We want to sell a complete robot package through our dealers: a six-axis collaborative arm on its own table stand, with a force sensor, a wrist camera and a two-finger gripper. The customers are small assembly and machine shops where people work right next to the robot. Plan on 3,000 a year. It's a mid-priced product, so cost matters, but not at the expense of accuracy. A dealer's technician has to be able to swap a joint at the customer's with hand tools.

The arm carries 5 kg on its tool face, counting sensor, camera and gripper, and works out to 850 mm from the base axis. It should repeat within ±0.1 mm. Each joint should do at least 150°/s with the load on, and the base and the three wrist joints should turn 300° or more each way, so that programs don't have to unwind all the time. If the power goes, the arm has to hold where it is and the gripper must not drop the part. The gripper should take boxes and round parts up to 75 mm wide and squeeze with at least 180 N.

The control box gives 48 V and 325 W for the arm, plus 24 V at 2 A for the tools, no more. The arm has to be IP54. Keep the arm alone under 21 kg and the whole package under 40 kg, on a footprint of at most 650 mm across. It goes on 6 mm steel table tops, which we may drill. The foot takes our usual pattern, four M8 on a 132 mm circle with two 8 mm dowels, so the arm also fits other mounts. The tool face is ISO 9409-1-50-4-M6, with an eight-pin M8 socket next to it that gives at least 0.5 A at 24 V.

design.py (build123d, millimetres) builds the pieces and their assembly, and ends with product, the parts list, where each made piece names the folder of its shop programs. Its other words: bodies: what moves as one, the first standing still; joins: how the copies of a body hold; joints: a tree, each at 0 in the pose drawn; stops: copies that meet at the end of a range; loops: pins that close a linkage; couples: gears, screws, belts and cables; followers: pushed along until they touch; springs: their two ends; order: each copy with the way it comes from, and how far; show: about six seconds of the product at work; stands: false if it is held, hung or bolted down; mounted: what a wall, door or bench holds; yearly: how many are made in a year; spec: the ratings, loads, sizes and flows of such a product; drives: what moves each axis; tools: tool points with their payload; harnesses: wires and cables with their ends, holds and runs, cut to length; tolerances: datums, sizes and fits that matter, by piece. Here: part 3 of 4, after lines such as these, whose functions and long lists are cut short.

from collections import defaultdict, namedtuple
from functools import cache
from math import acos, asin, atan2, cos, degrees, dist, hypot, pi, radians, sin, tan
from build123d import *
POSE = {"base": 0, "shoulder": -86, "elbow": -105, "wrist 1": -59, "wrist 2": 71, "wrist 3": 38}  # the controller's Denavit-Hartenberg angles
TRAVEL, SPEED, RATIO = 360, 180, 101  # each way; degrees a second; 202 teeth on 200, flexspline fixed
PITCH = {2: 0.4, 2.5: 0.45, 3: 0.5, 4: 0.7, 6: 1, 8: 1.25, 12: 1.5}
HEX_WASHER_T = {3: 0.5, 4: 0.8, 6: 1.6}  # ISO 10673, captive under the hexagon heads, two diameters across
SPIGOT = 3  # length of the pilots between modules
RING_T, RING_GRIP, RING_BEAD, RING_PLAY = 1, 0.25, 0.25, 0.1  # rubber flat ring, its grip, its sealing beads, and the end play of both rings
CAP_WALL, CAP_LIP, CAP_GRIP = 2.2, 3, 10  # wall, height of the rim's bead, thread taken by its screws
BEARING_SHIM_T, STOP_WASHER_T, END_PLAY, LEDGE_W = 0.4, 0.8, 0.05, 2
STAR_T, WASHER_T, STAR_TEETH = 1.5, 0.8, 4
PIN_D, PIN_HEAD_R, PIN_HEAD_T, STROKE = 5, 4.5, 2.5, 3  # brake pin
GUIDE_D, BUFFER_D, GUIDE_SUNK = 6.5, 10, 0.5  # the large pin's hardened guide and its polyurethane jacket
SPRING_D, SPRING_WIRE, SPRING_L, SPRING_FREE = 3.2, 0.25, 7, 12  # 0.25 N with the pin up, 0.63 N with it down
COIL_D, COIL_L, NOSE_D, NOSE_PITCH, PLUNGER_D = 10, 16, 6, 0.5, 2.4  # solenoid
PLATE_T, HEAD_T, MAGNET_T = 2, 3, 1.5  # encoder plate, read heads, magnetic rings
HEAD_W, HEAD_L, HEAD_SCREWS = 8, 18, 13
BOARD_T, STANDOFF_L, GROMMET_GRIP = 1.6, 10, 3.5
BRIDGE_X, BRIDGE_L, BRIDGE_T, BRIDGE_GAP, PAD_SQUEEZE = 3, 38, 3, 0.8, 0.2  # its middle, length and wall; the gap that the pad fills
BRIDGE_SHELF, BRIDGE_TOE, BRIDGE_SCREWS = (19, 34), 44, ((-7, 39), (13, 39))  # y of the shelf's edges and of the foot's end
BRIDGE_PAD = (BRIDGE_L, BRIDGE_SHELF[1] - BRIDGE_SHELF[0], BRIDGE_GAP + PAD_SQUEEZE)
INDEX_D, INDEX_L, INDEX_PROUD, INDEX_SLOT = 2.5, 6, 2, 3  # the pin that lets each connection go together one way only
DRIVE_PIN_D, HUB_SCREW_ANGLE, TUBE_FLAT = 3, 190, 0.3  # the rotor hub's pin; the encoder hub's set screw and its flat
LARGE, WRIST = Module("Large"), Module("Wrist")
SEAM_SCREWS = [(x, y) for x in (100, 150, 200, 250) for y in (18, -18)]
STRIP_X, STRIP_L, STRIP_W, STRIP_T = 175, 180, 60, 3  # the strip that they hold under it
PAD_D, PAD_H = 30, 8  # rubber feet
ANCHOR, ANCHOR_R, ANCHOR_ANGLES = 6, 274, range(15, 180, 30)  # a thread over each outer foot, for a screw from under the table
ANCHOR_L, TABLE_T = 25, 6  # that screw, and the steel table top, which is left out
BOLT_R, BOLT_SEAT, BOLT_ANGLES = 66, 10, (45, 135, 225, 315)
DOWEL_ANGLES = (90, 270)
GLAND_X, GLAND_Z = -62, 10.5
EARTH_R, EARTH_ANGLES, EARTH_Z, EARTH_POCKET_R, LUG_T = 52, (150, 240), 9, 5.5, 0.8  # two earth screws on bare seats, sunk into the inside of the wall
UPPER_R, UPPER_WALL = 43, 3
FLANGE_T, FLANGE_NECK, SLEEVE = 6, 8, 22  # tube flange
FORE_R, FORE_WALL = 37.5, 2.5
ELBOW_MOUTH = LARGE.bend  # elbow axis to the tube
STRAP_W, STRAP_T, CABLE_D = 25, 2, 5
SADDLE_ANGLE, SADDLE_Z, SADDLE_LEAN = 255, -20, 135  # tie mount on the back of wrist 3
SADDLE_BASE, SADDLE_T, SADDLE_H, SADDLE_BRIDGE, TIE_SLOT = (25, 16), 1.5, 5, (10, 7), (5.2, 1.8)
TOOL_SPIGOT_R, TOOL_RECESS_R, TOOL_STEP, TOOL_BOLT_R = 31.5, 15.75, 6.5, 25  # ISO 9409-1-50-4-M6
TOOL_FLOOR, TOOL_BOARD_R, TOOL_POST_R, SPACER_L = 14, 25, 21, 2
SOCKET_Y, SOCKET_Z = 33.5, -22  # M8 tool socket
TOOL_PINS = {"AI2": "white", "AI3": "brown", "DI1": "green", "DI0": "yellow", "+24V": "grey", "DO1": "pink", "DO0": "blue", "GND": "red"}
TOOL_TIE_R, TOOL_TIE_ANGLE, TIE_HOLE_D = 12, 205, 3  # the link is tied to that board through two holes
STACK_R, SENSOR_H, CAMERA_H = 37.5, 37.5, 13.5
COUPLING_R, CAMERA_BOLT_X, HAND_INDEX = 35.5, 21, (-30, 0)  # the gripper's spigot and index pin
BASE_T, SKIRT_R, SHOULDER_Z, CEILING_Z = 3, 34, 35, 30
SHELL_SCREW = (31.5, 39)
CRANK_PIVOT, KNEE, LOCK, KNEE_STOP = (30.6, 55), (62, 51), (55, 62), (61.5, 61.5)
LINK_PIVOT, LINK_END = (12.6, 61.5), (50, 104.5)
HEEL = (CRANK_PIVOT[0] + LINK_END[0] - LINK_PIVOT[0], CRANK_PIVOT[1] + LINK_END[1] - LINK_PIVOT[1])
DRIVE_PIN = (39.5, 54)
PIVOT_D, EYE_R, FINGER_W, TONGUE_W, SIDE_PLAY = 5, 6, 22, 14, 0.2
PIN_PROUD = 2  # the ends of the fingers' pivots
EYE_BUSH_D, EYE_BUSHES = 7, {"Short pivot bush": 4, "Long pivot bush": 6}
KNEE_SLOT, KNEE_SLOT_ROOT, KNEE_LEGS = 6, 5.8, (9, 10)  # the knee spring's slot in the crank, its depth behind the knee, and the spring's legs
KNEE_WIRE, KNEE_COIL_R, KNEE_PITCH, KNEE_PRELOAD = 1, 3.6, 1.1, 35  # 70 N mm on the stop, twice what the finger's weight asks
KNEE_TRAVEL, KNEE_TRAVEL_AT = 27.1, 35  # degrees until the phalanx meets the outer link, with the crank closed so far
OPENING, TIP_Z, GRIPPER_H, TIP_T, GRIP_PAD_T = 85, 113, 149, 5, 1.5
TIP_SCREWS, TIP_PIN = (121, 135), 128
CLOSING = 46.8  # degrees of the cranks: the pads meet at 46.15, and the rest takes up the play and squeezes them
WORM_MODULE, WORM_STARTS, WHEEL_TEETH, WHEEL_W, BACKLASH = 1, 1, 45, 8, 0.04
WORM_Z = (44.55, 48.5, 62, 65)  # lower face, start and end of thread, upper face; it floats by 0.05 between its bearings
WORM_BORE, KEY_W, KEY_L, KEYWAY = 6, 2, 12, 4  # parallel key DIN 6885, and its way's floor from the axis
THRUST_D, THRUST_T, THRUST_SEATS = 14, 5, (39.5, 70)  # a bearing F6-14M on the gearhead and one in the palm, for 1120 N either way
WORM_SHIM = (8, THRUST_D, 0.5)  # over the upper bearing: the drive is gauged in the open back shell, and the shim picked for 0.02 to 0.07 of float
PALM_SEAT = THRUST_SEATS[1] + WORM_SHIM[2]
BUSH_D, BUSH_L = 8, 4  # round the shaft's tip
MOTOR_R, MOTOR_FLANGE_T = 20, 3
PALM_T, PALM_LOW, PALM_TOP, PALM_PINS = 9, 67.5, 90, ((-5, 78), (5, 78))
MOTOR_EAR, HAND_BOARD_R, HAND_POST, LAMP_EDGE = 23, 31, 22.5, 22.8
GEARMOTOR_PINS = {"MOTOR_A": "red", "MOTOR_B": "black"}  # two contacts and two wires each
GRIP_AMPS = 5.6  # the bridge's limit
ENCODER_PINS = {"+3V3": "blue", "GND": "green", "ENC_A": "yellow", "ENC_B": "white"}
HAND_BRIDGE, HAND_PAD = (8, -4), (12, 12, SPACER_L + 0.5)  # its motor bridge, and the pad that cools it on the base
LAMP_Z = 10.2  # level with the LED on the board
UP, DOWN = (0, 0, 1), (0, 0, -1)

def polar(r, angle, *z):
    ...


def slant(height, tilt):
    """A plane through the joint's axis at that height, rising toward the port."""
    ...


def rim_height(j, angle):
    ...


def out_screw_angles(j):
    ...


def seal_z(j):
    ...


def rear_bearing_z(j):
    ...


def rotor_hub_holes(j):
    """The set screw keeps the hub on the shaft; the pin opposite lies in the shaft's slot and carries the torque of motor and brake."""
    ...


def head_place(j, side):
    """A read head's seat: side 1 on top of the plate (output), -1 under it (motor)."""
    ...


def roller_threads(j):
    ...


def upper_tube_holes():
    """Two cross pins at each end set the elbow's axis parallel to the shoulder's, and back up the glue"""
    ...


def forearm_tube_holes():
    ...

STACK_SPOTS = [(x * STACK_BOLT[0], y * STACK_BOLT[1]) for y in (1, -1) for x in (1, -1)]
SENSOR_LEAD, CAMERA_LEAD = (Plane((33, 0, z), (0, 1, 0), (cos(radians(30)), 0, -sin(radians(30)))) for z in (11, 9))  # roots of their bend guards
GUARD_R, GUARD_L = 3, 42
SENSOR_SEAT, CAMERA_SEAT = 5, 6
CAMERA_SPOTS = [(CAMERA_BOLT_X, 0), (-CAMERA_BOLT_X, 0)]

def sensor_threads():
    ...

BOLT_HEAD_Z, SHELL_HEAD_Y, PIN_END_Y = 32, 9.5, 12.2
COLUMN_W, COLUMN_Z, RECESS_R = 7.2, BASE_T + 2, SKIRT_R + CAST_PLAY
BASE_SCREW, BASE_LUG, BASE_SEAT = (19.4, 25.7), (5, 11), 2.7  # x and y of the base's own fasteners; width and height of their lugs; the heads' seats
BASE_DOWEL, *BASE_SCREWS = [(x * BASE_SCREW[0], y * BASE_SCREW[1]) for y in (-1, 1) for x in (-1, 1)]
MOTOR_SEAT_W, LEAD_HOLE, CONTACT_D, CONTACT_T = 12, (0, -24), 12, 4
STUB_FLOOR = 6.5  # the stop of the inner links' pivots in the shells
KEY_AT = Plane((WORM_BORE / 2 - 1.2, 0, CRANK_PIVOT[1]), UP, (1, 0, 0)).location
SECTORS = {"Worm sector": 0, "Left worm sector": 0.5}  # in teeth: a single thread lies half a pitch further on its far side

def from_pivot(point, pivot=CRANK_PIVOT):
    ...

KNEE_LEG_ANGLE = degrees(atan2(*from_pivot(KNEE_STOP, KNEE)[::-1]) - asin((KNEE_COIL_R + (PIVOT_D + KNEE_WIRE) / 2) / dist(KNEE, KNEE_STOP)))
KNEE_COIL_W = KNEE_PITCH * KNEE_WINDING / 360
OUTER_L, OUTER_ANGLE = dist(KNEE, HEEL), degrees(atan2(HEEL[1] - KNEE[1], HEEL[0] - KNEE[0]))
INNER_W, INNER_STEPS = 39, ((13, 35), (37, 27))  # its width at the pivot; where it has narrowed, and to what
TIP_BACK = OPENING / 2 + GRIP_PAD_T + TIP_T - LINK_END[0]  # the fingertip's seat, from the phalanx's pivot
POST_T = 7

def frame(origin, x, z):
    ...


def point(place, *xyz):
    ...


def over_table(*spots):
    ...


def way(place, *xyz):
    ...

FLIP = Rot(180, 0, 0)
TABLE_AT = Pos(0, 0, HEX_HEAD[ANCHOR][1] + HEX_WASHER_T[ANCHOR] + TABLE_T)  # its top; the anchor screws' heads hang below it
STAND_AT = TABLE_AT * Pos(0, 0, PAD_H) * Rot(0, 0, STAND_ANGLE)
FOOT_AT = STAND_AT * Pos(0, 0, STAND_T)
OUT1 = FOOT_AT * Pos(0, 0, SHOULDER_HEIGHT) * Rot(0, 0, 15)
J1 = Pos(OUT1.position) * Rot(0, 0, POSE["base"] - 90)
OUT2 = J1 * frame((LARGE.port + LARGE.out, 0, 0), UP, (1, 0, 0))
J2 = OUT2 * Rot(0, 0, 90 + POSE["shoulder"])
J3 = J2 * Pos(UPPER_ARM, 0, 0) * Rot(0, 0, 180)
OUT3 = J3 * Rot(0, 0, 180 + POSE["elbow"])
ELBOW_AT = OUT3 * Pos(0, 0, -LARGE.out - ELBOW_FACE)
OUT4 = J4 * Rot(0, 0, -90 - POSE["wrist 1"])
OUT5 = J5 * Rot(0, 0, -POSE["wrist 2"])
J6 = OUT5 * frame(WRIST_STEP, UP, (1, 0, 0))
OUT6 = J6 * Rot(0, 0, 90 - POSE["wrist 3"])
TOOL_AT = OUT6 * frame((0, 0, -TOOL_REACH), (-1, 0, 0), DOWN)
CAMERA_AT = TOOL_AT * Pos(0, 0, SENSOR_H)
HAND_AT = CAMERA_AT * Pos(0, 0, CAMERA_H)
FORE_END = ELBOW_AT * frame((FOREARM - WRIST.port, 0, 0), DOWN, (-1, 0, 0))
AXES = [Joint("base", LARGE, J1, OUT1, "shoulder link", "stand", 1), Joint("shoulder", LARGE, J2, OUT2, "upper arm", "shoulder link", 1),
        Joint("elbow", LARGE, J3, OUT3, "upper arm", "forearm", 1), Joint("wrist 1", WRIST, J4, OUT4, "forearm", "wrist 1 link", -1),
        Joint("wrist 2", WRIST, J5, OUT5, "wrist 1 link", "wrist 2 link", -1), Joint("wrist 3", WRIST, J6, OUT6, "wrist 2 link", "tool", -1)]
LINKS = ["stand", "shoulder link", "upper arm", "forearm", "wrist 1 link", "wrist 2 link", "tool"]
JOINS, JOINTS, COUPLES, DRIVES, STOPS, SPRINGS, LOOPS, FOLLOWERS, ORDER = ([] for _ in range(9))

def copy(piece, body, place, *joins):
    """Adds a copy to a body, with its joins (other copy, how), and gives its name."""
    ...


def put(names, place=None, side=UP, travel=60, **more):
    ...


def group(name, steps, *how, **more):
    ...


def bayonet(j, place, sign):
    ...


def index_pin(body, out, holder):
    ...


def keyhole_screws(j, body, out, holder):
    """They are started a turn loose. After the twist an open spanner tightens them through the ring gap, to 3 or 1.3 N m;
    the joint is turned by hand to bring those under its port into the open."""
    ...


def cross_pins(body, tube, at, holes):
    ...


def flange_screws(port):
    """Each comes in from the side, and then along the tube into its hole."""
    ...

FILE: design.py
def gap_rings(j, body, place):
    seat = place * Pos(0, 0, j.lip - j.out + RING_PLAY)
    halves = [put(copy(f"{j.name} slide ring", body, side), side, (0, 1, 0), j.r + 5) for side in (seat, seat * Rot(0, 0, 180))]
    return [*halves, put(copy(f"{j.name} flat ring", body, seat), in_place="opened")]

def joint_module(axis):
    """Places all of one joint but its cap and rings, and gives the steps that build it."""
    j, at, out, fixed, output = axis.size, axis.at, axis.out, axis.housing, axis.output
    spinning, clutch, latch, release = (f"{axis.name} {part}" for part in ("rotor", "brake clutch", "brake pin", "brake solenoid"))

    def own(piece, body, place, *joins):
        return copy(f"{j.name} {piece}", body, place, *joins)

    def level(z):
        return at * Pos(0, 0, z)

    housing = own("housing", fixed, at)
    stator = own("stator", fixed, level(j.stack_top) * Rot(0, 0, j.lead_angle), (housing, "glue"))
    flexspline, generator = own("flexspline", fixed, at), own("wave generator", spinning, at)
    gear = [flexspline, generator, own("roller outer ring", fixed, at), own("roller inner ring", output, out), own("circular spline", output, out)]
    cover, flange = own("gear cover", fixed, at), own("output flange", output, out)
    seal = own("lip seal", fixed, level(seal_z(j)), (cover, "press"))
    rear, front = ([own("bearing outer ring", body, level(z)), own("bearing inner ring", spinning, level(z), (generator, "press"))]
                   for body, z in ((fixed, rear_bearing_z(j)), (output, j.gear_face - j.bearing_w)))
    preload = [own(piece, output, level(j.stop_z + z)) for piece, z in (("bearing spring", 0), ("stop washer", 0), ("bearing shim", STOP_WASHER_T))]
    hub = own("rotor hub", spinning, at)
    rotor = own("rotor", spinning, level(j.stack_top), (hub, "glue"))
    set_screw = copy("Set screw M3x5", spinning, at * frame((j.shaft_r + 4.5, 0, j.deck), UP, (1, 0, 0)))
    pin_hole = rotor_hub_holes(j)[1]
    drive_pin = copy(f"Dowel {DRIVE_PIN_D}x{-pin_hole.at[0] - j.hollow_r:g}", spinning, at * frame(pin_hole.at, UP, pin_hole.way), (hub, "press"))
    gear_screws = [copy(f"Screw M{j.screw}x{j.gear_screw_l}", fixed, at * Pos(polar(j.gear_screw_r, a, j.gear_face + j.spline_t + 0.5)) * FLIP) for a in j.port_angles]
    out_screws = [copy(f"Screw M{j.screw}x{j.out_screw_l}", output, out * Pos(polar(j.out_screw_r, a, j.gear_face - j.out_seat)) * FLIP) for a in out_screw_angles(j)]
    tube_at = at * Rot(0, 0, HUB_SCREW_ANGLE)
    tube = own("wire tube", output, tube_at, (flange, "glue"))

    brake_at = at * Pos(polar(j.brake_r, j.brake_angle, 0))
    spring = copy("Brake spring", fixed, brake_at * Pos(0, 0, j.deck - j.pin_l - SPRING_L))
    pin = copy(j.pin, latch, brake_at * Pos(0, 0, j.deck))
    washer = own("wave washer", spinning, level(j.star_z - WASHER_T))
    star = own("brake star", clutch, level(j.star_z) * Rot(0, 0, j.brake_angle + 180 / STAR_TEETH))
    clip = own("snap ring", spinning, level(j.star_z + STAR_T), (hub, "snap"))
    motor_ring = own("motor encoder ring", spinning, level(j.motor_ring_z), (hub, "glue"))

    plate = own("encoder plate", fixed, level(j.plate_z))
    bush = own("tube bush", fixed, level(j.plate_z + PLATE_T), (plate, "press"))
    solenoid = copy("Solenoid", fixed, brake_at * Pos(0, 0, j.plate_z + PLATE_T))
    plunger = copy("Solenoid plunger", release, brake_at * Pos(0, 0, j.deck + PIN_HEAD_T))
    plate_steps = [put(plate), put(bush, at, UP, 10)]
    for piece, side in (("Motor read head", -1), ("Output read head", 1)):
        seat = at * head_place(j, side)
        plate_steps += [put(copy(piece, fixed, seat), seat, UP, 10),
                        put([copy("Screw M2x3", fixed, seat * Pos(0, y * HEAD_SCREWS / 2, HEAD_T - 2)) for y in (1, -1)], seat, UP, 10)]
    standoffs = [copy("Standoff", fixed, at * Pos(polar(j.post_r, a, j.plate_z + PLATE_T))) for a in j.posts]
    encoder_hub = own("encoder hub", output, tube_at)
    hub_screw = copy("Set screw M2x3", output, tube_at * frame((j.tube_r - TUBE_FLAT + 3, 0, j.hub_screw_z), UP, (1, 0, 0)))
    output_ring = own("output encoder ring", output, level(j.output_ring_z), (encoder_hub, "glue"))
    board = own("drive board", fixed, level(j.board_z))
    grommet = own("grommet", fixed, level(j.board_z))
    board_screws = [copy("Screw M2.5x6", fixed, at * Pos(polar(j.post_r, a, j.board_z + BOARD_T))) for a in j.posts]

    guide_steps, bridge_steps = [], []
    if j is LARGE:
        seat = brake_at * Pos(0, 0, j.deck - GUIDE_SUNK - j.pin_l)
        guide_steps = [put([copy("Brake guide", fixed, seat), copy("Brake buffer", fixed, seat, (housing, "press"))], at, UP, 80)]
        bridge = copy("Heat bridge", fixed, level(j.plate_z + PLATE_T))
        bridge_steps = [put(bridge, at), put([copy("Screw M2.5x6", fixed, at * Pos(*spot, j.plate_z + PLATE_T + BRIDGE_T)) for spot in BRIDGE_SCREWS], at),
                        put(copy("Large thermal pad", fixed, at * Pos(BRIDGE_X, sum(BRIDGE_SHELF) / 2, j.board_z - BRIDGE_GAP), (bridge, "glue")), at)]

    parent, child = sorted((fixed, output), key=LINKS.index)
    line = {"at": point(at, 0, 0, j.gear_face + j.spline_t), "axis": way(at, 0, 0, axis.sense)}
    JOINTS.append({"name": axis.name, "type": "hinge", "on": parent, "moves": child, **line, "range": [-TRAVEL - POSE[axis.name], TRAVEL - POSE[axis.name]]})
    JOINTS.append({"name": spinning, "type": "hinge", "on": fixed, "moves": spinning, **line})
    JOINTS.append({"name": clutch, "type": "hinge", "on": spinning, "moves": clutch, "at": point(at, 0, 0, j.star_z), "axis": line["axis"], "holds_by": [washer, star]})
    JOINTS.extend({"name": body, "type": "slide", "on": fixed, "moves": body, "at": point(brake_at, 0, 0, j.deck), "axis": way(at, *UP), "range": [0, STROKE]} for body in (release, latch))
    FOLLOWERS.append({"joint": latch, "between": [pin, plunger], "toward": 1})
    COUPLES.append({"follows": spinning, "drive": axis.name, "ratio": RATIO if child == output else -RATIO, "between": [generator, gear[-1] if child == output else flexspline], "unit": True})
    DRIVES.append({"joint": axis.name, "by": [stator, rotor], "rated": j.rated, "peak": j.peak, "speed": SPEED, "brake": True})
    DRIVES.append({"joint": release, "by": [solenoid, plunger], "rated": 0.7, "peak": 2, "speed": 100})
    STOPS.extend({"joint": release, "at": end, "between": [plunger, solenoid]} for end in (0, STROKE))
    SPRINGS.append({"copy": spring, "from": [fixed, point(brake_at, 0, 0, j.deck - j.pin_l - SPRING_L)], "to": [latch, point(brake_at, 0, 0, j.deck - j.pin_l)]})

    return [put(housing), put(stator, at, DOWN, 80),
            *group(axis.name + " gear", [
                put(gear), put(rear, at, UP, 60), put(front, at, DOWN, 20), *group(axis.name + " gear cover", [put(cover), put(seal, at, DOWN, 20)], at, UP, 60),
                *group(axis.name + " rotor", [put(hub), put(drive_pin, at, (-1, 0, 0), 15), put(rotor, at, DOWN, 30)], at, UP, 40), put(set_screw, at, (1, 0, 0), 40)], at, DOWN, 90),
            put(gear_screws, at, DOWN, 55),
            *group(axis.name + " output", [put(flange), *(put(piece, at, UP, 20) for piece in preload), put(tube, at, UP, 20)], at, DOWN, 110), put(out_screws, at, DOWN, 35),
            *guide_steps, put(spring, at, UP, 80), put(pin, at, UP, 70), put(washer, at), put(star, at), put(clip, at), put(motor_ring, at),
            *group(axis.name + " encoder plate", [*plate_steps, put([solenoid, plunger], at, UP, 20)], at), put(standoffs, at),
            *group(axis.name + " encoder hub", [put(encoder_hub), put(output_ring, at, UP, 10)], at), put(hub_screw, tube_at, (1, 0, 0), 60),
            *bridge_steps, *group(axis.name + " board", [put(board), put(grommet, at, UP, 10)], at), put(board_screws, at)]


def finger(side, worm):
    """Places one finger, and gives the steps that build it, its pivot pin and the two stub pins of its inner link."""
    name, turn = ("right", 0) if side > 0 else ("left", 180)
    flat = HAND_AT * Rot(0, 0, turn) * Plane.XZ.location
    crank_body, knee_body, link_body, tip_body = (f"{name} {part}" for part in ("crank", "knee", "link", "tip"))

    def dowel(d, length, body, spot, *held):
        return copy(f"Dowel {d}x{length}", body, flat * Pos(*spot, -length / 2), *((piece, "press") for piece in held))

    def bushes(size, body, spot, width, *held):
        """One from each side, pressed in flush."""
        return [put(copy(f"{size} pivot bush", body, flat * frame((*spot, face * width / 2), (1, 0, 0), (0, 0, face)), *((piece, "press") for piece in held)), flat, (0, 0, face), 10)
                for face in (1, -1)]

    crank, sector = (copy(piece, crank_body, flat * Pos(*CRANK_PIVOT)) for piece in ("Crank", list(SECTORS)[side < 0]))
    knee_at = flat * Pos(*KNEE)
    outer, spring = copy("Outer link", knee_body, knee_at * Rot(0, 0, OUTER_ANGLE)), copy("Knee spring", crank_body, knee_at)
    link_at = flat * Pos(*LINK_PIVOT) * Rot(0, 0, degrees(atan2(*from_pivot(LINK_END, LINK_PIVOT)[::-1])))
    inner, phalanx = copy("Inner link", link_body, link_at), copy("Phalanx", tip_body, flat * Pos(*LINK_END))
    tip_at = flat * frame((LINK_END[0] + TIP_BACK, TIP_Z, 0), (0, 1, 0), (-1, 0, 0))
    tip = copy("Fingertip", tip_body, tip_at)
    pad = copy("Grip pad", tip_body, tip_at * Pos(0, 0, TIP_T), (tip, "glue"))
    tip_pin = copy("Dowel 3x10", tip_body, tip_at * Pos(TIP_PIN - TIP_Z, 0, TIP_T - 10.5), (tip, "press"))
    screws = [copy("Screw M3x8", tip_body, tip_at * Pos(z - TIP_Z, 0, 3.5 - POST_T) * FLIP) for z in TIP_SCREWS]
    shells = ("Gripper back shell-1", "Gripper front shell-1")[::side]
    hinge = {"type": "hinge", "axis": way(flat, *UP)}
    JOINTS.extend([{"name": crank_body, "on": "tool", "moves": crank_body, "at": point(flat, *CRANK_PIVOT, 0), "range": [0, CLOSING], **hinge},
                   {"name": link_body, "on": "tool", "moves": link_body, "at": point(flat, *LINK_PIVOT, 0), **hinge},
                   {"name": knee_body, "on": crank_body, "moves": knee_body, "at": point(knee_at, 0, 0, 0), "range": [-KNEE_TRAVEL, 0],
                    "after": {"grip": KNEE_TRAVEL_AT * WHEEL_TEETH / WORM_STARTS}, **hinge},
                   {"name": tip_body, "on": knee_body, "moves": tip_body, "at": point(flat, *HEEL, 0), **hinge}])
    LOOPS.append({"between": [link_body, tip_body], "at": point(flat, *LINK_END, 0), "axis": hinge["axis"]})
    stop_pin = dowel(PIVOT_D, FINGER_W, knee_body, KNEE_STOP, outer)
    STOPS.extend([{"joint": knee_body, "at": 0, "between": [stop_pin, crank]}, {"joint": knee_body, "at": -KNEE_TRAVEL, "between": [outer, phalanx]}])
    FOLLOWERS.append({"joint": knee_body, "between": [stop_pin, crank], "toward": 1})
    SPRINGS.append({"copy": spring, "from": [crank_body, point(knee_at, -KNEE_LEGS[0], KNEE_COIL_R, KNEE_COIL_W / 2)],
                    "to": [knee_body, point(knee_at * Rot(0, 0, KNEE_LEG_ANGLE), KNEE_LEGS[1], KNEE_COIL_R, -KNEE_COIL_W / 2)]})
    COUPLES.append({"follows": crank_body, "drive": "grip", "ratio": WORM_STARTS / WHEEL_TEETH, "between": [sector, worm]})
    # the sector is let down beside the worm and pushed into mesh; its pin follows
    inside = [*group(name + " crank", [put(crank), put(sector, flat, (-1, 0, 0), 30), *bushes("Long", crank_body, CRANK_PIVOT, TONGUE_W, crank, sector),
                                       put(dowel(4, 14, crank_body, DRIVE_PIN, crank, sector), flat, UP, 20), *bushes("Short", crank_body, KNEE, TONGUE_W, crank)],
                     path=[[1.5 * v for v in way(flat, 1, 0, 0)], [40 * v for v in way(HAND_AT, 0, 1, 0)]]),
              put(dowel(PIVOT_D, 24, "tool", CRANK_PIVOT, "Gripper back shell-1"), HAND_AT, (0, 1, 0), 40)]
    outside = [put(spring, flat, (1, 0, 0), 25), put(outer, flat, (0, 1, 0), 60), put(dowel(PIVOT_D, FINGER_W + 2 * PIN_PROUD, knee_body, KNEE, outer), flat, UP, 30), put(stop_pin, flat, UP, 30),
               *group(name + " link", [put(inner), *bushes("Short", link_body, LINK_PIVOT, INNER_W, inner)], link_at, (1, 0, 0), 70),
               *(put(copy("Dowel 5x14", "tool", flat * frame((*LINK_PIVOT, face * STUB_FLOOR), (1, 0, 0), (0, 0, face)), (shell, "press")), flat, (0, 0, face), 20)
                 for shell, face in zip(shells, (1, -1))),
               *group(name + " tip", [put(phalanx), *(step for spot in (HEEL, LINK_END) for step in bushes("Long", tip_body, spot, TONGUE_W, phalanx)),
                                      *group(name + " pad", [put(tip), put(tip_pin, tip_at, DOWN, 10), put(pad, tip_at, UP, 10)], tip_at, UP, 15), put(screws, tip_at, DOWN, 15)],
                      flat, (0, 1, 0), 30),
               put(dowel(PIVOT_D, FINGER_W + 2 * PIN_PROUD, knee_body, HEEL, outer), flat, UP, 30), put(dowel(PIVOT_D, 30, link_body, LINK_END, inner), flat, UP, 35)]
    return inside, outside


def gripper():
    at, front_side = HAND_AT, (0, 1, 0)
    back, front = copy("Gripper back shell", "tool", at * Rot(0, 0, 180)), copy("Gripper front shell", "tool", at)
    motor, shaft, worm = copy("Gearmotor", "tool", at), copy("Gearmotor shaft", "worm", at), copy("Worm", "worm", at)
    key = copy("Worm key", "worm", at * KEY_AT, (shaft, "press"))
    palm = copy("Palm", "tool", at * Plane.XZ.location)
    bush = copy("Worm bush", "tool", at * Pos(0, 0, PALM_SEAT + 0.2), (palm, "press"))
    shim = copy("Worm shim", "tool", at * Pos(0, 0, THRUST_SEATS[1]))
    lower, upper = ([copy(f"Thrust bearing {washer} washer", body, at * Pos(0, 0, z) * turn * Pos(0, 0, -THRUST_T)) for washer, body in (("housing", "tool"), ("shaft", "worm"))]
                    for z, turn in zip(THRUST_SEATS, (FLIP, Rot())))
    palm_pins = [copy("Dowel 4x24", "tool", at * frame((x, -12, z), UP, front_side), (back, "press")) for x, z in PALM_PINS]
    shell_screws = [copy("Screw M4x16", "tool", at * frame((side * SHELL_SCREW[0], SHELL_HEAD_Y, SHELL_SCREW[1]), UP, front_side)) for side in (1, -1)]
    motor_screws = [copy("Screw M3x8", "tool", at * Pos(0, y, CEILING_Z - MOTOR_FLANGE_T) * FLIP) for y in (MOTOR_EAR, -MOTOR_EAR)]
    lamp = copy("Light pipe", "tool", at * frame((0, STACK_R, LAMP_Z), UP, front_side), (front, "glue"))
    base, board = copy("Gripper base", "tool", at), copy("Gripper board", "tool", HAND_BOARD_AT)
    contacts = copy("Contact block", "tool", at * Pos(*LEAD_HOLE), (base, "glue"))
    index = copy("Dowel 3x10", "tool", at * Pos(*HAND_INDEX, COLUMN_Z - 10), (base, "press"))
    base_dowel = copy(f"Dowel {INDEX_D}x{INDEX_L}", "tool", at * Pos(*BASE_DOWEL, COLUMN_Z + INDEX_PROUD - INDEX_L), (base, "press"))
    base_screws = [copy("Screw M2.5x8", "tool", at * Pos(*spot, BASE_SEAT) * FLIP) for spot in BASE_SCREWS]
    heat_pad = copy("Gripper thermal pad", "tool", HAND_BOARD_AT * Pos(*HAND_BRIDGE, -SPACER_L), (base, "glue"))
    spacers = [copy("Spacer", "tool", at * Pos(x, 0, BASE_T + 2)) for x in (HAND_POST, -HAND_POST)]
    board_screws = [copy("Screw M2.5x8", "tool", HAND_BOARD_AT * Pos(x, 0, BOARD_T)) for x in (HAND_POST, -HAND_POST)]
    JOINTS.append({"name": "grip", "type": "hinge", "on": "tool", "moves": "worm", "at": point(at, 0, 0, WORM_Z[0]), "axis": way(at, *UP), "range": [0, GRIP_TRAVEL]})
    # Rated: the motor's 38 mN m at 6200 rpm (25 W) x 10 x 0.93, or 23 W at the shaft. Peak: 0.32 N m an amp at the bridge's limit.
    # The controller sets the current for 5 to 220 N, and cuts it 0.2 s after the fingers stall: the worm then holds. A full grip every 4 s keeps to the rated heat.
    DRIVES.append({"joint": "grip", "by": [motor, shaft], "rated": 0.35, "peak": 1.75, "speed": 3720})
    (right_in, right_out), (left_in, left_out) = finger(1, worm), finger(-1, worm)
    drive = [put([motor, shaft]), put(lower, at, UP, 40), put(key, at, (1, 0, 0), 10), put(worm, at, UP, 35), put(upper, at, UP, 15), put(shim, at, UP, 15),
             *group("palm", [put(palm), put(bush, at, DOWN, 15)], at, UP, 20)]
    return [put(back), put(palm_pins, at, front_side, 30), *group("finger drive", drive, at, front_side, 70), *right_in, *left_in,
            put(front, at, front_side, 50), put(shell_screws, at, front_side, 30), put(motor_screws, at, DOWN, 40), put(lamp, at, front_side, 15), *right_out, *left_out,
            *group("gripper base", [put(base), put(index, at, DOWN, 10), put(base_dowel, at, UP, 10), put(contacts, at, DOWN, 10), put(spacers, at, UP, 10),
                                    put(heat_pad, at, UP, 10), put(board, at, UP, 10), put(board_screws, at, UP, 15)], at, DOWN, 20), put(base_screws, at, DOWN, 20)]


GRIP_TRAVEL = CLOSING * WHEEL_TEETH / WORM_STARTS
HAND_BOARD_AT = HAND_AT * Pos(0, 0, BASE_T + 2 + SPACER_L) * Rot(0, 0, 180)
TOOL_BOARD_AT = TOOL_AT * Pos(0, 0, -TOOL_FLOOR - SPACER_L) * Rot(0, 180, 0)
GLAND_AT = FOOT_AT * frame((GLAND_X, 0, GLAND_Z), (0, 1, 0), (-1, 0, 0))
EARTH_SEATS = [FOOT_AT * Rot(0, 0, a) * Pos(EARTH_R, 0, EARTH_Z) for a in EARTH_ANGLES]
STRAPS = [(piece, body, link * frame((x, 0, 0), (0, 1, 0), (1, 0, 0)), r) for piece, body, link, r, spots in (
    ("Upper arm strap", "upper arm", J2, UPPER_R, (118, 304)), ("Forearm strap", "forearm", ELBOW_AT, FORE_R, (113, 318))) for x in spots]
SADDLE_AT = J6 * Pos(0, 0, SADDLE_Z) * Rot(0, 0, SADDLE_ANGLE)

# Every screw but those of the caps goes in with thread locker
# Stand and foot. 100 N m would tip the loose stand, so twelve M6 screws come up through the table and the feet's steel sleeves before the arm
#   is built on it. A brake stop of 295 N m puts 180 N on one.
ORDER += [put([copy("Stand half", "stand", STAND_AT * Rot(0, 0, a)) for a in (0, 180)])]
for strip_at in (STAND_AT * Rot(0, 0, a) * Pos(0, 0, -STRIP_T) for a in (0, 180)):
    ORDER += [put(copy("Seam strip", "stand", strip_at), STAND_AT, DOWN, 20), put([copy("Screw M4x12", "stand", strip_at * Pos(*spot) * FLIP) for spot in SEAM_SCREWS], STAND_AT, DOWN, 20)]
ORDER += [put([copy("Rubber foot", "stand", STAND_AT * Pos(polar(r, a + 180 * k, 0)), (f"Stand half-{k + 1}", "glue"))
               for k in (0, 1) for r, a in [(35, 90)] + [(ANCHOR_R, angle) for angle in ANCHOR_ANGLES]], STAND_AT, DOWN, 20)]
ANCHOR_SEATS = [STAND_AT * Pos(polar(ANCHOR_R, a + half, -PAD_H - TABLE_T)) * FLIP for half in (0, 180) for a in ANCHOR_ANGLES]
ANCHORS = [copy("Anchor screw", "stand", seat) for seat in ANCHOR_SEATS]
ORDER += [put(ANCHORS, STAND_AT, DOWN, 30)]
ORDER += [put([copy("Dowel 8x16", "stand", STAND_AT * Pos(polar(BOLT_R, a, 0.5)), (f"Stand half-{k + 1}", "press")) for k, a in enumerate(DOWEL_ANGLES)], STAND_AT)]
ORDER += group("foot", [put(copy("Foot", "stand", FOOT_AT)), put(copy("Cable gland", "stand", GLAND_AT), GLAND_AT, UP, 25),
                        put([copy("Screw M4x8", "stand", seat * Pos(0, 0, LUG_T)) for seat in EARTH_SEATS], FOOT_AT, UP, 30)], FOOT_AT)
ORDER += [put([copy("Screw M8x20", "stand", FOOT_AT * Pos(polar(BOLT_R, a, BOLT_SEAT))) for a in BOLT_ANGLES], FOOT_AT), *keyhole_screws(LARGE, "stand", OUT1, "Foot-1")]
# base and shoulder
ORDER += group("base joint", joint_module(AXES[0]), J1, UP, 30, turn=bayonet(LARGE, J1, -1))
ORDER += keyhole_screws(LARGE, "shoulder link", OUT2, "Large housing-1")
ORDER += group("shoulder joint", joint_module(AXES[1]), J2, UP, 30, turn=bayonet(LARGE, J2, -1))
# upper arm and elbow
PORT2, PORT3 = (joint * frame((LARGE.port, 0, 0), UP, (1, 0, 0)) for joint in (J2, J3))
UPPER_TUBE_AT, INDEX_SPOT = PORT2 * Pos(0, 0, FLANGE_NECK), Pos(polar(LARGE.join_r, LARGE.index_angle, 0))
ORDER += [index_pin("upper arm", PORT2 * INDEX_SPOT, "Large housing-2")]
ORDER += group("upper arm", [put(copy("Upper arm tube", "upper arm", UPPER_TUBE_AT)),
                             *(put(copy("Tube flange", "upper arm", port, ("Upper arm tube-1", "glue")), port, DOWN, 40) for port in (PORT2, PORT3)),
                             *cross_pins("upper arm", "Upper arm tube-1", UPPER_TUBE_AT, upper_tube_holes())], PORT2, UP, 20)
ORDER += flange_screws(PORT2)
ORDER += group("elbow joint", [*joint_module(AXES[2]), index_pin("upper arm", PORT3 * INDEX_SPOT, "Large housing-3")], PORT2, UP, 20)
ORDER += flange_screws(PORT3)
# forearm
FORE_TUBE_AT = ELBOW_AT * frame((ELBOW_MOUTH, 0, 0), DOWN, (1, 0, 0))
ORDER += group("forearm", [
    put(copy("Elbow adapter", "forearm", ELBOW_AT)), put(copy("Forearm tube", "forearm", FORE_TUBE_AT, ("Elbow adapter-1", "glue")), FORE_TUBE_AT, UP, 40),
    put(copy("Forearm flange", "forearm", FORE_END, ("Forearm tube-1", "glue")), FORE_TUBE_AT, UP, 40),
    *cross_pins("forearm", "Forearm tube-1", FORE_TUBE_AT, forearm_tube_holes()),
    *keyhole_screws(LARGE, "forearm", OUT3, "Elbow adapter-1")], J3, DOWN, 12, turn=bayonet(LARGE, J3, 1))
# wrists and tool flange
FORE_OUT = FORE_END * Pos(0, 0, WRIST.out)
for number, (wrist, before) in enumerate(zip(AXES[3:], (FORE_OUT, OUT4, OUT5)), 1):
    ORDER += group(wrist.name + " joint", [*joint_module(wrist), *keyhole_screws(WRIST, wrist.housing, before, f"Wrist housing-{number}")],
                   before, DOWN, 20, turn=bayonet(WRIST, before, 1))
ORDER += group("tool flange", [
    put(copy("Tool flange", "tool", TOOL_AT)), put([copy("Spacer", "tool", TOOL_BOARD_AT * Pos(x, 0, -SPACER_L)) for x in (TOOL_POST_R, -TOOL_POST_R)], TOOL_BOARD_AT, UP, 30),
    put(copy("Tool board", "tool", TOOL_BOARD_AT), TOOL_BOARD_AT, UP, 30),
    put([copy("Screw M2.5x8", "tool", TOOL_BOARD_AT * Pos(x, 0, BOARD_T)) for x in (TOOL_POST_R, -TOOL_POST_R)], TOOL_BOARD_AT, UP, 30),
    put(copy("Tool socket", "tool", TOOL_AT * frame((0, SOCKET_Y, SOCKET_Z), UP, (0, 1, 0))), TOOL_AT, (0, 1, 0), 15),
    *keyhole_screws(WRIST, "tool", OUT6, "Tool flange-1")], J6, DOWN, 20, turn=bayonet(WRIST, J6, 1))
# rings and caps
ORDER += gap_rings(WRIST, "forearm", FORE_OUT)
for axis in AXES:
    size = axis.size
    ORDER += gap_rings(size, axis.output, axis.at)
    ORDER += [put(copy(size.name + " cap gasket", axis.housing, axis.at * slant(size.rim, size.rim_tilt).location), axis.at, UP, 35),
              put(copy(size.name + " cap", axis.housing, axis.at), axis.at, UP, 35),
              put([copy(f"Screw M3x{length}", axis.housing, axis.at * Pos(polar(size.cap_r, a, rim_height(size, a) - CAP_GRIP + length)))
                   for a, length in size.cap_screws.items()], axis.at, UP, 55)]
# Sensor, camera, gripper and straps. The dowels are a push fit, m6 in H7, and the straps close by hook and loop
ORDER += [put(copy("Dowel 6x12", "tool", TOOL_AT * Pos(0, TOOL_BOLT_R, -6), ("Tool flange-1", "press")), TOOL_AT, UP, 15), put(copy("Force sensor", "tool", TOOL_AT), TOOL_AT, UP, 20),
          put([copy("Screw M6x12", "tool", TOOL_AT * Pos(polar(TOOL_BOLT_R, a, SENSOR_SEAT))) for a in BOLT_ANGLES], TOOL_AT),
          put(copy("Dowel 6x12", "tool", CAMERA_AT * Pos(0, TOOL_BOLT_R, -6), ("Force sensor-1", "press")), TOOL_AT, UP, 15), put(copy("Wrist camera", "tool", CAMERA_AT), TOOL_AT, UP, 20),
          put([copy("Screw M4x16", "tool", CAMERA_AT * Pos(*spot, CAMERA_SEAT)) for spot in CAMERA_SPOTS], TOOL_AT, UP, 30)]
GUARDS = {"sensor": TOOL_AT * SENSOR_LEAD.location, "camera": CAMERA_AT * CAMERA_LEAD.location}
ORDER += [put(copy("Bend guard", "tool", root, (unit, "press")), root, UP, 15) for root, unit in zip(GUARDS.values(), ("Force sensor-1", "Wrist camera-1"))]
ORDER += group("gripper", gripper(), HAND_AT, UP, 30)
ORDER += [put([copy("Screw M4x55", "tool", HAND_AT * Pos(*spot, BOLT_HEAD_Z)) for spot in STACK_SPOTS], HAND_AT, UP, 70)]
ORDER += [put(copy(piece, body, place, (piece.replace("strap", "tube-1"), "tie")), in_place="wound") for piece, body, place, _ in STRAPS]
ORDER += [put(copy("Tie mount", "wrist 2 link", SADDLE_AT, ("Wrist housing-3", "glue")), SADDLE_AT, (1, 0, 0), 15)]

# ================================================================ wiring
# Supply rails, drivers and inner cables
# 48 V, 7 A: from the control box, which is left out with its fuse and braking resistor, by the arm cable to the base's drive board, and on from board
#   to board through the hollow shafts, beside the RS-485 pair and the earth wire: 0.5 mm2 or more as far as the elbow (7 A). The controller shares
#   out the box's 325 W, so full torque and full speed don't come together. Behind a 3 A fuse on the elbow's board (J7): AWG22 in the forearm,
#   AWG24 in the wrist, AWG26 to the tool board. Wires that twist with a joint are fine-stranded, in thin PTFE, and held on both sides of it.
# 12 V and 3.3 V: made on each drive board, for its gate drivers, controller and read heads.
# Each motor: the three-phase bridge of its own board, J3 (large: 10.8 A, peak 12.7 A, on two 10 A contacts a phase; wrist: 2.2 A, peak 2.9 A).
#   Each brake solenoid: a 48 V switch behind a 0.25 A fuse, J4. Motor encoder: J5. Output encoder: J6.
# 24 V, 0.6 A: made on the tool board behind a 1 A fuse, for the M8 socket with its two outputs and four inputs.
# 24 V, 2 A: from the control box by the two outer cables, for the force sensor (0.1 A) and, through the stop contactors as +24V_SAFE, for the
#   camera (0.3 A), which feeds the gripper board. Gearmotor: that board's bridge, J2, on two 3 A contacts a pole. The full grip takes 4.8 A for 0.2 s:
#   28 W in the motor and 0.9 W in the bridge, which chops at 5.6 A and trips at 32. Starts are ramped to 1.2 A of the rail. Its encoder: J3.
# Earth: the arm cable's green-yellow core and its screen end in one lug on the foot. From a second lug a green-yellow wire runs with every link,
#   and a plated hole of each board bonds its housing to it, so a chafed wire blows a fuse. GND is earthed in the box only, and touches no housing.
# Stop: the buttons on pendant and box make the drives halt the arm; then the contactors cut 48 V and +24V_SAFE, the springs set all six brakes,
#   and the worm holds the work.
LINK_PINS = {"+48V": "red", "GND": "black", "BUS_A": "white", "BUS_B": "blue", "PE": "green-yellow"}
WRIST_FEED = ["+48V_WRISTS", *list(LINK_PINS)[1:]]
SENSOR_PINS, HAND_PINS = ({rail: "red", "GND": "black", "BUS_A": "white", "BUS_B": "green"} for rail in ("+24V", "+24V_SAFE"))
LEADS = {"motor": {"U": "red", "V": "white", "W": "black"}, "brake": {"COIL": "red", "BRAKE": "blue"},
         "motor head": {"+3V3": "red", "GND": "black", "ENC_A": "yellow", "ENC_B": "green", "ENC_Z": "white"},
         "output head": {"+3V3": "red", "GND": "black", "SSI_CLOCK": "yellow", "SSI_DATA": "green"}}
ELBOW_LOOP = [(-120, -10, 100), (-112, 37, 85), (-80, 65, 68), (-30, 66, 42), (32, 56, 18)]
WRIST_SLACK, SENSOR_SLACK, CAMERA_SLACK = 700, 420, 460  # free lengths before and after the tie mount
WRIST_LOOP = over_table((335, -2, 504), (370, 45, 493), (375, 105, 480), (350, 150, 472), (305, 165, 468), (262, 145, 466), (252, 100, 464),
                        (280, 60, 464), (335, 50, 464), (400, 40, 443), (460, 10, 433), (495, -40, 438))
SENSOR_LOOP = over_table((425, -45, 488), (412, 0, 488), (425, 50, 478), (475, 25, 468), (520, -35, 448))
CAMERA_LOOP = over_table((425, -45, 483), (412, 0, 481), (425, 70, 468), (480, 40, 453), (532, -40, 420))
HARNESSES = []


def socket(axis, name):
    return {"board": f"{axis.size.name} drive board-{AXES.index(axis) % 3 + 1}", "ref": f"J{list(axis.size.sockets).index(name) + 1}"}


def lead(on, place, pitch):
    """Wires that leave a bought unit along the place's z, side by side along its x."""
    return {"on": on, "by": "lead", "at": point(place, 0, 0, 0), "out": way(place, *UP), "row": way(place, 1, 0, 0), "pitch": pitch}


def wires(pins, size, amps, signal=None, each=1):
    """Pin to pin from end a to end b; signal: the size of the bus pair. each: wires side by side for one net."""
    row = [pin for pin in pins.items() for _ in range(each)]
    return [[net, f"a.{k}", f"b.{k}", *((f"{signal} {colour}", 0.05) if net.startswith("BUS") else (f"{size} {colour}", 0 if net == "PE" else amps / each))]
            for k, (net, colour) in enumerate(row, 1)]


def harness(name, after, a, b, run, strands, **more):
    """Two ends and one run; the links between the joints are twisted."""
    via = ["a", *run, "b"]
    runs = [{"via": via, "cover": "twisted"} if [strand[0] for strand in strands] == list(LINK_PINS) else via]
    HARNESSES.append({"name": name, "after": after, "ends": {"a": a, "b": b}, "runs": runs, "wires": strands, **more})
    return HARNESSES[-1]


def arch(axis, name, spot, rise):
    """The way from a socket over to a spot at the board's edge or hole."""
    j, (x, y, _) = axis.size, axis.size.sockets[name]
    return [point(axis.at, (x + spot[0]) / 2, (y + spot[1]) / 2, j.board_z + rise), point(axis.at, *spot, j.board_z + rise / 3), point(axis.at, *spot, j.board_z - 2)]


def through_shaft(axis, name="shaft"):
    """From a socket to the grommet that grips the link, and the way on from there: the link twists only beyond the grip."""
    j = axis.size
    return [j.lead_lengths[name], arch(axis, name, (0, 0), j.grommet_h + 7)[0], "grommet", *(point(axis.at, 0, 0, z) for z in (0, -j.out - SPIGOT))]


def through_port(axis):
    """From the port's socket to the tie on the encoder plate."""
    j = axis.size
    return [j.lead_lengths["port"], *arch(axis, "port", (j.board_flat + 3, 0), j.plug_rise)[:2], f"{axis.name} tie"]


def grommet(axis):
    j = axis.size
    return {"grommet": {"by": f"{j.name} grommet-{AXES.index(axis) % 3 + 1}", "at": point(axis.at, 0, 0, j.board_z + j.grommet_h - GROMMET_GRIP / 2), "along": way(axis.at, *UP)}}


def tie(axis, **more):
    j = axis.size
    return {f"{axis.name} tie": {"tie": f"{j.name} encoder plate-{AXES.index(axis) % 3 + 1}", "along": way(axis.at, 1, 0, 0), **more,
                                 "at": point(axis.at, j.tie_x, 0, j.plate_z + PLATE_T + j.grommet_bore / 2 + 0.6)}}

def joint_leads(axis):
    j, at, number, fitted = axis.size, axis.at, AXES.index(axis) + 1, f"@{axis.name} board"

    def plugged(name, after, end, run, size, amps, each=1, **more):
        harness(f"{axis.name} {name} lead".capitalize(), after, {**socket(axis, name), "after": fitted}, end, [j.lead_lengths[name], *run], wires(LEADS[name], size, amps, each=each), **more)

    # a dab of silicone on the wall keeps the motor's leads off the brake star
    stator, coil = f"{j.name} stator-{(number - 1) % 3 + 1}", polar(j.brake_r - 3.4, j.brake_angle)
    dab = {"by": "glue", "on": stator.replace("stator", "housing"), "at": point(at, *polar(j.room_r - 1.3, j.lead_angle, j.star_z + 5)), "along": way(at, *UP)}
    plugged("motor", stator, lead(stator, at * Rot(0, 0, j.lead_angle) * frame((j.stator_r - 3, 0, j.stack_top + 1.5), (0, 1, 0), (1, 0, 0)), 1.8),
            [*arch(axis, "motor", polar(j.board_r - 2, j.lead_angle), j.plug_rise - 2), "dab", j.lead_lengths["stator"]], j.motor_wire, j.motor_amps, j.phase_wires, holds={"dab": dab})
    plugged("brake", fitted, lead(f"Solenoid-{number}", at * Pos(*coil, j.plate_z + PLATE_T + COIL_L) * Rot(0, 0, j.brake_angle + 90), 1),
            arch(axis, "brake", coil, 17)[:1], "AWG28 PTFE", 0.04)
    for name, piece, side in (("motor head", "Motor read head", -1), ("output head", "Output read head", 1)):
        head = at * head_place(j, side) * frame((HEAD_W / 2, 0, HEAD_T / 2), (0, 1, 0), (1, 0, 0))
        plugged(name, fitted, lead(f"{piece}-{number}", head, 0.8), arch(axis, name, (j.board_flat + 4, 1.2 * j.sockets[name][1]), 14), "AWG30 PTFE", 0.03)


def threaded(axis, name):
    """A plug whose housing goes on when its contacts have passed a joint's hollow shaft."""
    return {**socket(axis, name), "fitted_in_place": True}


for axis in AXES:
    joint_leads(axis)
BASE, SHOULDER, ELBOW, WRIST_1, WRIST_2, WRIST_3 = AXES
HEAVY, LIGHT = wires(LINK_PINS, "AWG20 PTFE flex", LARGE.link_amps, "AWG22 PTFE flex"), wires(LINK_PINS, "AWG24 PTFE flex", WRIST.link_amps, "AWG28 PTFE flex")
CORES = {"+48V": ("", LARGE.link_amps), "GND": ("", LARGE.link_amps), "BUS_A": (" 0.34 mm2", 0.05), "BUS_B": (" 0.34 mm2", 0.05), "PE": ("", 0)}
arm_cable = harness("Arm cable", "@base joint", threaded(BASE, "shaft"), {"by": "strip", "at": point(FOOT_AT, -44, 0, GLAND_Z), "along": way(GLAND_AT, *UP)},
                    [*through_shaft(BASE), 160, point(FOOT_AT, -14, 0, GLAND_Z)], [*HEAVY],
                    holds={**grommet(BASE), "gland": {"by": "Cable gland-1", "at": point(GLAND_AT, 0, 0, 7), "along": way(GLAND_AT, *UP)}},
                    cables=[{"kind": "3x0.75 + 2x0.34 twisted pair, screened robot cable, white", "d": 6.5, "from": "box", "to": "b",
                             "cores": [[net, str(k), str(k), LINK_PINS[net] + section, amps] for k, (net, (section, amps)) in enumerate(CORES.items(), 1)]}])
arm_cable["ends"]["box"] = {"by": "open", "at": point(TABLE_AT, -400, 30, 4), "out": [1, 0, 0]}
for number, (name, seat) in enumerate(zip(("earth", "bond"), EARTH_SEATS), 1):
    arm_cable["ends"][name] = {"on": f"Screw M4x8-{number}", "by": "ring M4", "after": f"Screw M4x8-{number}", "at": point(seat, 0, 0, 0), "out": way(seat, -1, 0, 0), "row": way(seat, *UP)}
arm_cable["wires"][-1:] = [["PE", *ends, f"{size} PTFE flex green-yellow"] for *ends, size in (("earth.1", "b.5", "0.75 mm2"), ("a.5", "bond.1", "AWG20"))]
arm_cable["runs"] += [["b", 25, "gland", 340, *over_table((-170, -15, 24), (-270, 20, 22)), "box"], ["b", 45, point(FOOT_AT, -24, 9, GLAND_Z), "earth"],
                      ["b", 52, point(FOOT_AT, -24, -12, GLAND_Z), "bond"]]
harness("Shoulder link", "@shoulder joint", threaded(SHOULDER, "shaft"), socket(BASE, "port"),
        [*through_shaft(SHOULDER), 150, *through_port(BASE)[::-1]], HEAVY, holds={**grommet(SHOULDER), **tie(BASE)})
harness("Upper arm link", "@elbow joint", socket(SHOULDER, "port"), socket(ELBOW, "port"), [], wires(LINK_PINS, "AWG18 PTFE flex", LARGE.link_amps, "AWG22 PTFE flex"),
        holds={**tie(SHOULDER), **tie(ELBOW), **{name: {"at": point(port, 0, 0, 30), "along": way(port, *UP)} for name, port in (("low", PORT2), ("high", PORT3))}},
        runs=[{"via": ["a", *through_port(SHOULDER), 64, "low"], "cover": "twisted"}, {"via": ["low", 226, "high"], "cover": "braid"},
              {"via": ["b", *through_port(ELBOW), 64, "high"], "cover": "twisted"}])
forearm_link = harness(
        "Forearm link", "@wrist 1 joint", socket(ELBOW, "wrists"), socket(WRIST_1, "port"),
        [*through_shaft(ELBOW, "wrists"), 526, point(ELBOW_AT, 15, 0, 15), point(ELBOW_AT, 80, 0, 0), point(FORE_END, 0, 0, 10), *through_port(WRIST_1)[::-1]],
        wires(LINK_PINS, "AWG22 PTFE flex", WRIST.link_amps, "AWG22 PTFE flex"), holds={**grommet(ELBOW), **tie(WRIST_1)})
forearm_link["wires"][0][0] = f"{WRIST_FEED[0]}>+48V"
for near, far in ((WRIST_1, WRIST_2), (WRIST_2, WRIST_3)):
    harness(f"{near.name} link".capitalize(), f"@{far.name} joint", threaded(near, "shaft"), socket(far, "port"),
            [*through_shaft(near), 122, *through_port(far)[::-1]], LIGHT, holds={**grommet(near), **tie(far, after=f"@{far.name} encoder plate")})
tool_link = harness(
        "Tool link", "@tool flange", threaded(WRIST_3, "shaft"), {"board": "Tool board-1", "ref": "J1", "after": "Tool socket-1"},
        [*through_shaft(WRIST_3), 110, "board tie", 34, point(TOOL_BOARD_AT, -13, -15, 10)], wires(LINK_PINS, "AWG26 PTFE flex", 0.4, "AWG28 PTFE flex"),
        holds={**grommet(WRIST_3), "board tie": {"tie": "Tool board-1", "after": "Tool socket-1", "at": point(TOOL_BOARD_AT, *polar(TOOL_TIE_R, TOOL_TIE_ANGLE, BOARD_T + 1.3)),
                                                 "along": way(TOOL_BOARD_AT, *polar(1, TOOL_TIE_ANGLE, 0))}})
tool_link["wires"][0][0] = "+48V>+48V_IN"
harness("Tool socket lead", "Tool socket-1", {"board": "Tool board-1", "ref": "J2", "fitted_in_place": True}, lead("Tool socket-1", TOOL_AT * frame((0, SOCKET_Y - 6, SOCKET_Z), (1, 0, 0), (0, -1, 0)), 0.7),
        [23], wires(TOOL_PINS, "AWG30 PTFE", 0.6))
# The gearmotor's leads go half round it, so that they are plugged in with the base held off.
for name, ref, start, pitch, length, spots, strands in (
        ("Gearmotor lead", "J2", 0, 1.5, 76, ((25, 132, 25), (22, 105, 20), (22, 65, 19), (27, 25, 22)), wires(GEARMOTOR_PINS, "AWG24 PTFE", GRIP_AMPS, each=2)),
        ("Gearmotor encoder lead", "J3", -20, 0.9, 74, ((25, -140, 22), (22, -112, 20), (22, -70, 21), (27, -38, 24)), wires(ENCODER_PINS, "AWG28 PTFE", 0.02))):
    harness(name, "Light pipe-1", {"board": "Gripper board-1", "ref": ref}, lead("Gearmotor-1", HAND_AT * Rot(0, 0, start) * frame((MOTOR_R, 0, 22), (0, 1, 0), (1, 0, 0)), pitch),
            [length, *(point(HAND_AT, *polar(*spot)) for spot in spots)], strands)
harness("Gripper lead", "Gripper board-1", {"board": "Gripper board-1", "ref": "J1"}, lead("Contact block-1", HAND_AT * Pos(*LEAD_HOLE, CONTACT_T), 1.2),
        [48, point(HAND_AT, 16, -18, 21), point(HAND_AT, 5, -22, 13)], wires(HAND_PINS, "AWG24 silicone", 1.3, "AWG26 silicone"))
# Beyond the last strap the tool cables lie in one coil, which pays out for full turns of wrists 1 and 2 together. A tie on the housing of wrist 3
#   parts it from the two bows to sensor and camera. Coil and tie are behind the wrist
HARNESSES.append({
    "name": "Outer cables", "after": "@gripper",
    "ends": {"box": {"by": "open", "at": point(TABLE_AT, -400, 87, 5), "out": [1, -0.3, 0]},
             **{name: {"on": f"Bend guard-{k}", "by": "mould", "at": point(root, 0, 0, GUARD_L), "out": way(root, *UP)} for k, (name, root) in enumerate(GUARDS.items(), 1)}},
    "holds": {**{f"strap {k + 1}": {"by": f"{piece}-{k % 2 + 1}", "at": point(place, r + CABLE_D / 2, 0, 0), "along": way(place, *UP)} for k, (piece, _, place, r) in enumerate(STRAPS)},
              "wrist tie": {"tie": "Tie mount-1", "at": point(SADDLE_AT, WRIST.r + SADDLE_H + CABLE_D, 0, 0), "along": way(SADDLE_AT, 0, *polar(1, SADDLE_LEAN - 90))}},
    "runs": [["box", 485, *over_table((-270, 10, 50), (-150, -80, 115)), point(J2, 72, 80, -5), "strap 1", 188, point(J2, 220, 55, 0), "strap 2"],
             {"via": ["strap 2", 500, point(J2, 350, 66, 0), *(point(ELBOW_AT, *p) for p in ELBOW_LOOP), "strap 3"], "cover": "ties"},
             ["strap 3", 206, "strap 4", WRIST_SLACK, *WRIST_LOOP, "wrist tie", SENSOR_SLACK, *SENSOR_LOOP, "sensor"],
             ["wrist tie", CAMERA_SLACK, *CAMERA_LOOP, "camera"]],
    "cables": [{"kind": f"{len(pins)}x0.25 screened robot cable in twisted pairs, 90 ohm, black", "d": CABLE_D, "from": "box", "to": end,
                "cores": [[net, str(first + k), str(k), colour, amps if k < 3 else 0.05] for k, (net, colour) in enumerate(pins.items(), 1)]}
               for end, first, amps, pins in (("sensor", 0, 0.1, SENSOR_PINS), ("camera", 4, 1.6, {**HAND_PINS, "USB_P": "yellow", "USB_N": "grey"}))]})

# ================================================================ pieces
ALUMINIUM, DIE_CAST, GREY, BLUE, BLACK = "aluminium 6061-T6", "aluminium A380", "#6b6865 paint", "#9cc3d8 plastic", "#1e1e21 paint"
PIECES = {}


def made(name, material, finish):
    PIECES[name] = {"folder": name.lower().replace(" ", "_"), "material": material, "finish": finish}


def bought(name, article, material=None, finish=None, grams=None, **more):
    PIECES[name] = {key: value for key, value in dict(bought=article, material=material, finish=finish, grams=grams, **more).items() if value}


def thread(male, d, start, end, pitch=None):
    return {"male": male, "d": d, "pitch": pitch or PITCH[d], "from": list(start), "to": list(end)}


def tapped(holes):
    return [thread(False, hole.d, hole.at, [a + b * hole.depth for a, b in zip(hole.at, hole.way)]) for hole in holes]


for size, gear_size, torque, stator_g, rotor_g in ((LARGE, 25, "1.8 Nm 10.8 A", 550, 120), (WRIST, 14, "0.3 Nm 2.2 A", 105, 24)):
    n, shaft_d, recess_d = size.name, f"{2 * size.shaft_r:g}", 2 * (size.bearing_r - LEDGE_W)
    for piece, material, finish in (
            ("housing", DIE_CAST, GREY), ("cap", "PC-ABS", BLUE), ("cap gasket", "rubber NBR", "black rubber"), ("flat ring", "rubber NBR", "black rubber"),
            ("slide ring", "acetal (POM)", "grey plastic"), ("output flange", "aluminium 7075-T6", "aluminium"), ("gear cover", ALUMINIUM, "aluminium"),
            ("rotor hub", "alloy steel 42CrMo4", "blackened steel"), ("wire tube", ALUMINIUM, "aluminium"), ("encoder hub", ALUMINIUM, "aluminium"),
            ("brake star", "steel C45", "blackened steel"), ("encoder plate", "aluminium 5052-H32", "aluminium"), ("drive board", "FR4", "green plastic")):
        made(f"{n} {piece}", material, finish)
    made(size.pin, "alloy steel 42CrMo4", "blackened steel")
    bought(f"Hex screw M{size.screw}x{size.join_l}", f"hexagon screw with captive washer, ISO 10644 M{size.screw}x{size.join_l}", "steel", "zinc steel",
           threads=[thread(True, size.screw, (0, 0, 0), (0, 0, HEX_WASHER_T[size.screw] - size.join_l))])
    reducer = f"strain wave reducer, hat type, high-torque series, hollow shaft, crossed roller bearing, size {gear_size}, 100:1"
    for piece in ("flexspline", "wave generator", "roller outer ring", "circular spline"):
        bought(f"{n} {piece}", reducer, "steel", "steel")
    bought(f"{n} roller inner ring", reducer, "steel", "steel", threads=tapped(roller_threads(size)))
    motor = f"frameless servo motor {2 * size.stator_r:g} x {size.stack}, 48 V {torque} 3030 rpm"
    bought(f"{n} stator", motor, "steel", "copper", stator_g)
    bought(f"{n} rotor", motor, "steel", "nickel", rotor_g)
    for piece in ("bearing outer ring", "bearing inner ring"):
        bought(f"{n} {piece}", f"sealed thin ball bearing {shaft_d} x {2 * size.bearing_r:g} x {size.bearing_w}", "steel", "steel")
    bought(f"{n} lip seal", f"shaft lip seal {shaft_d} x {2 * size.seal_r:g} x {size.seal_w}", "rubber NBR", "black rubber")
    bought(f"{n} wave washer", f"wave washer for a {2 * size.journal_r} mm shaft, 1.6 mm free, {size.washer_force} N at {WASHER_T} mm", "spring steel", "blackened steel")
    bought(f"{n} bearing spring", f"wave washer for a {recess_d:g} mm bore, 2 mm free, {3 * size.shaft_r:.0f} N at {WASHER_T} mm", "spring steel", "blackened steel")
    bought(f"{n} stop washer", f"hardened support washer {recess_d - 5:g} x {2 * size.bearing_r:g} x {STOP_WASHER_T}", "steel", "steel")
    bought(f"{n} bearing shim", f"shim washer {recess_d:g} x {2 * size.bearing_r:g}, 0.15 to 0.65 thick", "steel", "steel")
    bought(f"{n} grommet", f"slit conical strain-relief grommet for a {size.grommet_d} mm hole, bore {size.grommet_bore}", "rubber", "black rubber")
    bought(f"{n} snap ring", f"circlip SW {2 * size.journal_r} for a {2 * size.journal_r} mm shaft", "spring steel", "blackened steel", flexible=True)
    bought(f"{n} motor encoder ring", f"incremental magnetic ring {2 * size.magnet_r} mm", "steel", "dark grey plastic")
    bought(f"{n} output encoder ring", f"absolute magnetic ring {2 * size.magnet_r} mm", "steel", "dark grey plastic")
    bought(f"{n} tube bush", f"flanged polymer bush {2 * size.tube_r} x {2 * size.tube_r + 2}", "acetal (POM)", "yellow plastic")
for piece in ("Foot", "Upper arm tube", "Tube flange", "Forearm tube", "Forearm flange", "Tool flange", "Palm", "Fingertip"):
    made(piece, ALUMINIUM, "aluminium")
for piece in ("Gripper base", "Crank", "Outer link", "Inner link", "Phalanx"):
    made(piece, "aluminium 7075-T6", "black anodised")
for piece in ("Stand half", "Seam strip"):
    made(piece, "stainless steel 304", "stainless steel")
made("Elbow adapter", DIE_CAST, GREY)
made("Gripper front shell", DIE_CAST, "black paint")
made("Gripper back shell", DIE_CAST, "black paint")
made("Brake spring", "spring steel", "steel")
made("Heat bridge", "aluminium 6063-T6", "aluminium")
made("Worm", "case-hardening steel 16MnCr5", "steel")
for piece in SECTORS:
    made(piece, "phosphor bronze", "bronze")
made("Knee spring", "spring steel", "steel")
made("Grip pad", "rubber NBR", "black rubber")
made("Tool board", "FR4", "green plastic")
made("Gripper board", "FR4", "green plastic")
SOLENOID = "tubular push solenoid 48 V 1.5 W, 3 mm stroke, 0.7 N at its start and 2 N at its end"
GEARMOTOR = "flat DC motor 40 mm with 24 mm planetary gearhead 10:1, keyed shaft and encoder, 24 V 25 W, 620 rpm, 0.35 Nm at 1.2 A, 0.32 Nm/A, 1.2 ohm"
bought("Solenoid", SOLENOID, "steel", "zinc steel", 9, threads=[thread(True, NOSE_D, (0, 0, 0), (0, 0, -PLATE_T - 1), NOSE_PITCH)])
bought("Solenoid plunger", SOLENOID, "steel", "steel")
GUIDE_BUSH = f"rubber-metal bush {PIN_D} x {BUFFER_D} x {LARGE.pin_l}, long hardened inner sleeve bonded in polyurethane of 95 Shore A"
bought("Brake guide", GUIDE_BUSH, "steel", "steel")
bought("Brake buffer", GUIDE_BUSH, "rubber", "black rubber")
for piece, (length, width, thickness) in (("Large thermal pad", BRIDGE_PAD), ("Gripper thermal pad", HAND_PAD)):
    bought(piece, f"self-adhesive insulating thermal gap pad, 5 W/mK, {length} x {width} x {thickness:g}", "silicone", "grey rubber")
bought("Motor read head", "incremental magnetic read head 3.3 V, with lead", "FR4", "black plastic", 2)
bought("Output read head", "absolute magnetic read head 3.3 V, SSI, with lead", "FR4", "black plastic", 2)
bought("Standoff", "hexagon standoff M2.5 x 10, male and female", "brass", "brass",
       threads=[thread(True, 2.5, (0, 0, 0), (0, 0, -8)), thread(False, 2.5, (0, 0, STANDOFF_L), (0, 0, STANDOFF_L - 6))])
bought("Spacer", "spacer sleeve 2.7 x 5 x 2", "brass", "brass")
bought("Rubber foot", f"self-adhesive rubber foot {PAD_D} x {PAD_H} with a steel sleeve for M{ANCHOR}", "rubber", "black rubber")
bought("Anchor screw", f"hexagon screw with captive washer, ISO 10644 M{ANCHOR}x{ANCHOR_L}", "steel", "zinc steel",
       threads=[thread(True, ANCHOR, (0, 0, 0), (0, 0, HEX_WASHER_T[ANCHOR] - ANCHOR_L))])
bought("Cable gland", "GLAND M12")
bought("Upper arm strap", "hook-and-loop strap 25 x 350", "fabric", "black fabric")
bought("Forearm strap", "hook-and-loop strap 25 x 300", "fabric", "black fabric")
bought("Tie mount", "cable tie mount for tubes, 25 x 16, bonded with acrylic adhesive", "ABS", "black plastic")
bought("Tool socket", "M8 panel connector, 8 pins, with leads and dust cap", "brass", "nickel", 6, threads=[thread(True, 8, (0, 0, 0), (0, 0, -6), 0.5)])
bought("Force sensor", "six-axis force and torque sensor 300 N, 24 V, ISO 9409-1-50-4-M6", "aluminium", BLACK, 300, threads=tapped(sensor_threads()))
bought("Wrist camera", "wrist camera with gripper coupling, 24 V", "aluminium", BLACK, 160)
bought("Bend guard", "spring bend guard for a 5 mm cable", "stainless steel", "stainless steel", 4)
bought("Contact block", "keyed spring-pin connector, 4 pins of 3 A, 1.4 mm stroke, with leads", "PA6", "black plastic")
bought("Light pipe", "headed light pipe 3 mm", "PC", "#3c50ff plastic")
bought("Gearmotor", GEARMOTOR, "steel", "zinc steel", 140)
bought("Gearmotor shaft", GEARMOTOR, "steel", "steel")
for piece in ("Thrust bearing shaft washer", "Thrust bearing housing washer"):
    bought(piece, f"thrust ball bearing F6-14M, {WORM_BORE} x {THRUST_D} x {THRUST_T}", "steel", "steel")
bought("Worm shim", f"shim washer DIN 988 {WORM_SHIM[0]} x {THRUST_D}, 0.1 to 0.9 thick in steps of 0.05", "steel", "steel")
bought("Worm key", f"parallel key DIN 6885 A {KEY_W} x {KEY_W} x {KEY_L}", "steel", "steel")
bought("Worm bush", f"sintered bronze bush {WORM_BORE} x {BUSH_D} x {BUSH_L}", "sintered bronze", "bronze")
for piece, length in EYE_BUSHES.items():
    bought(piece, f"wrapped plain bush ISO 3547, {PIVOT_D} x {EYE_BUSH_D} x {length}, bronze lined with PTFE", "sintered bronze", "dark grey plastic")
bought("Dowel 5x14", "hardened dowel pin with M3 extraction thread, DIN 7979 5 x 14", "steel", "steel")
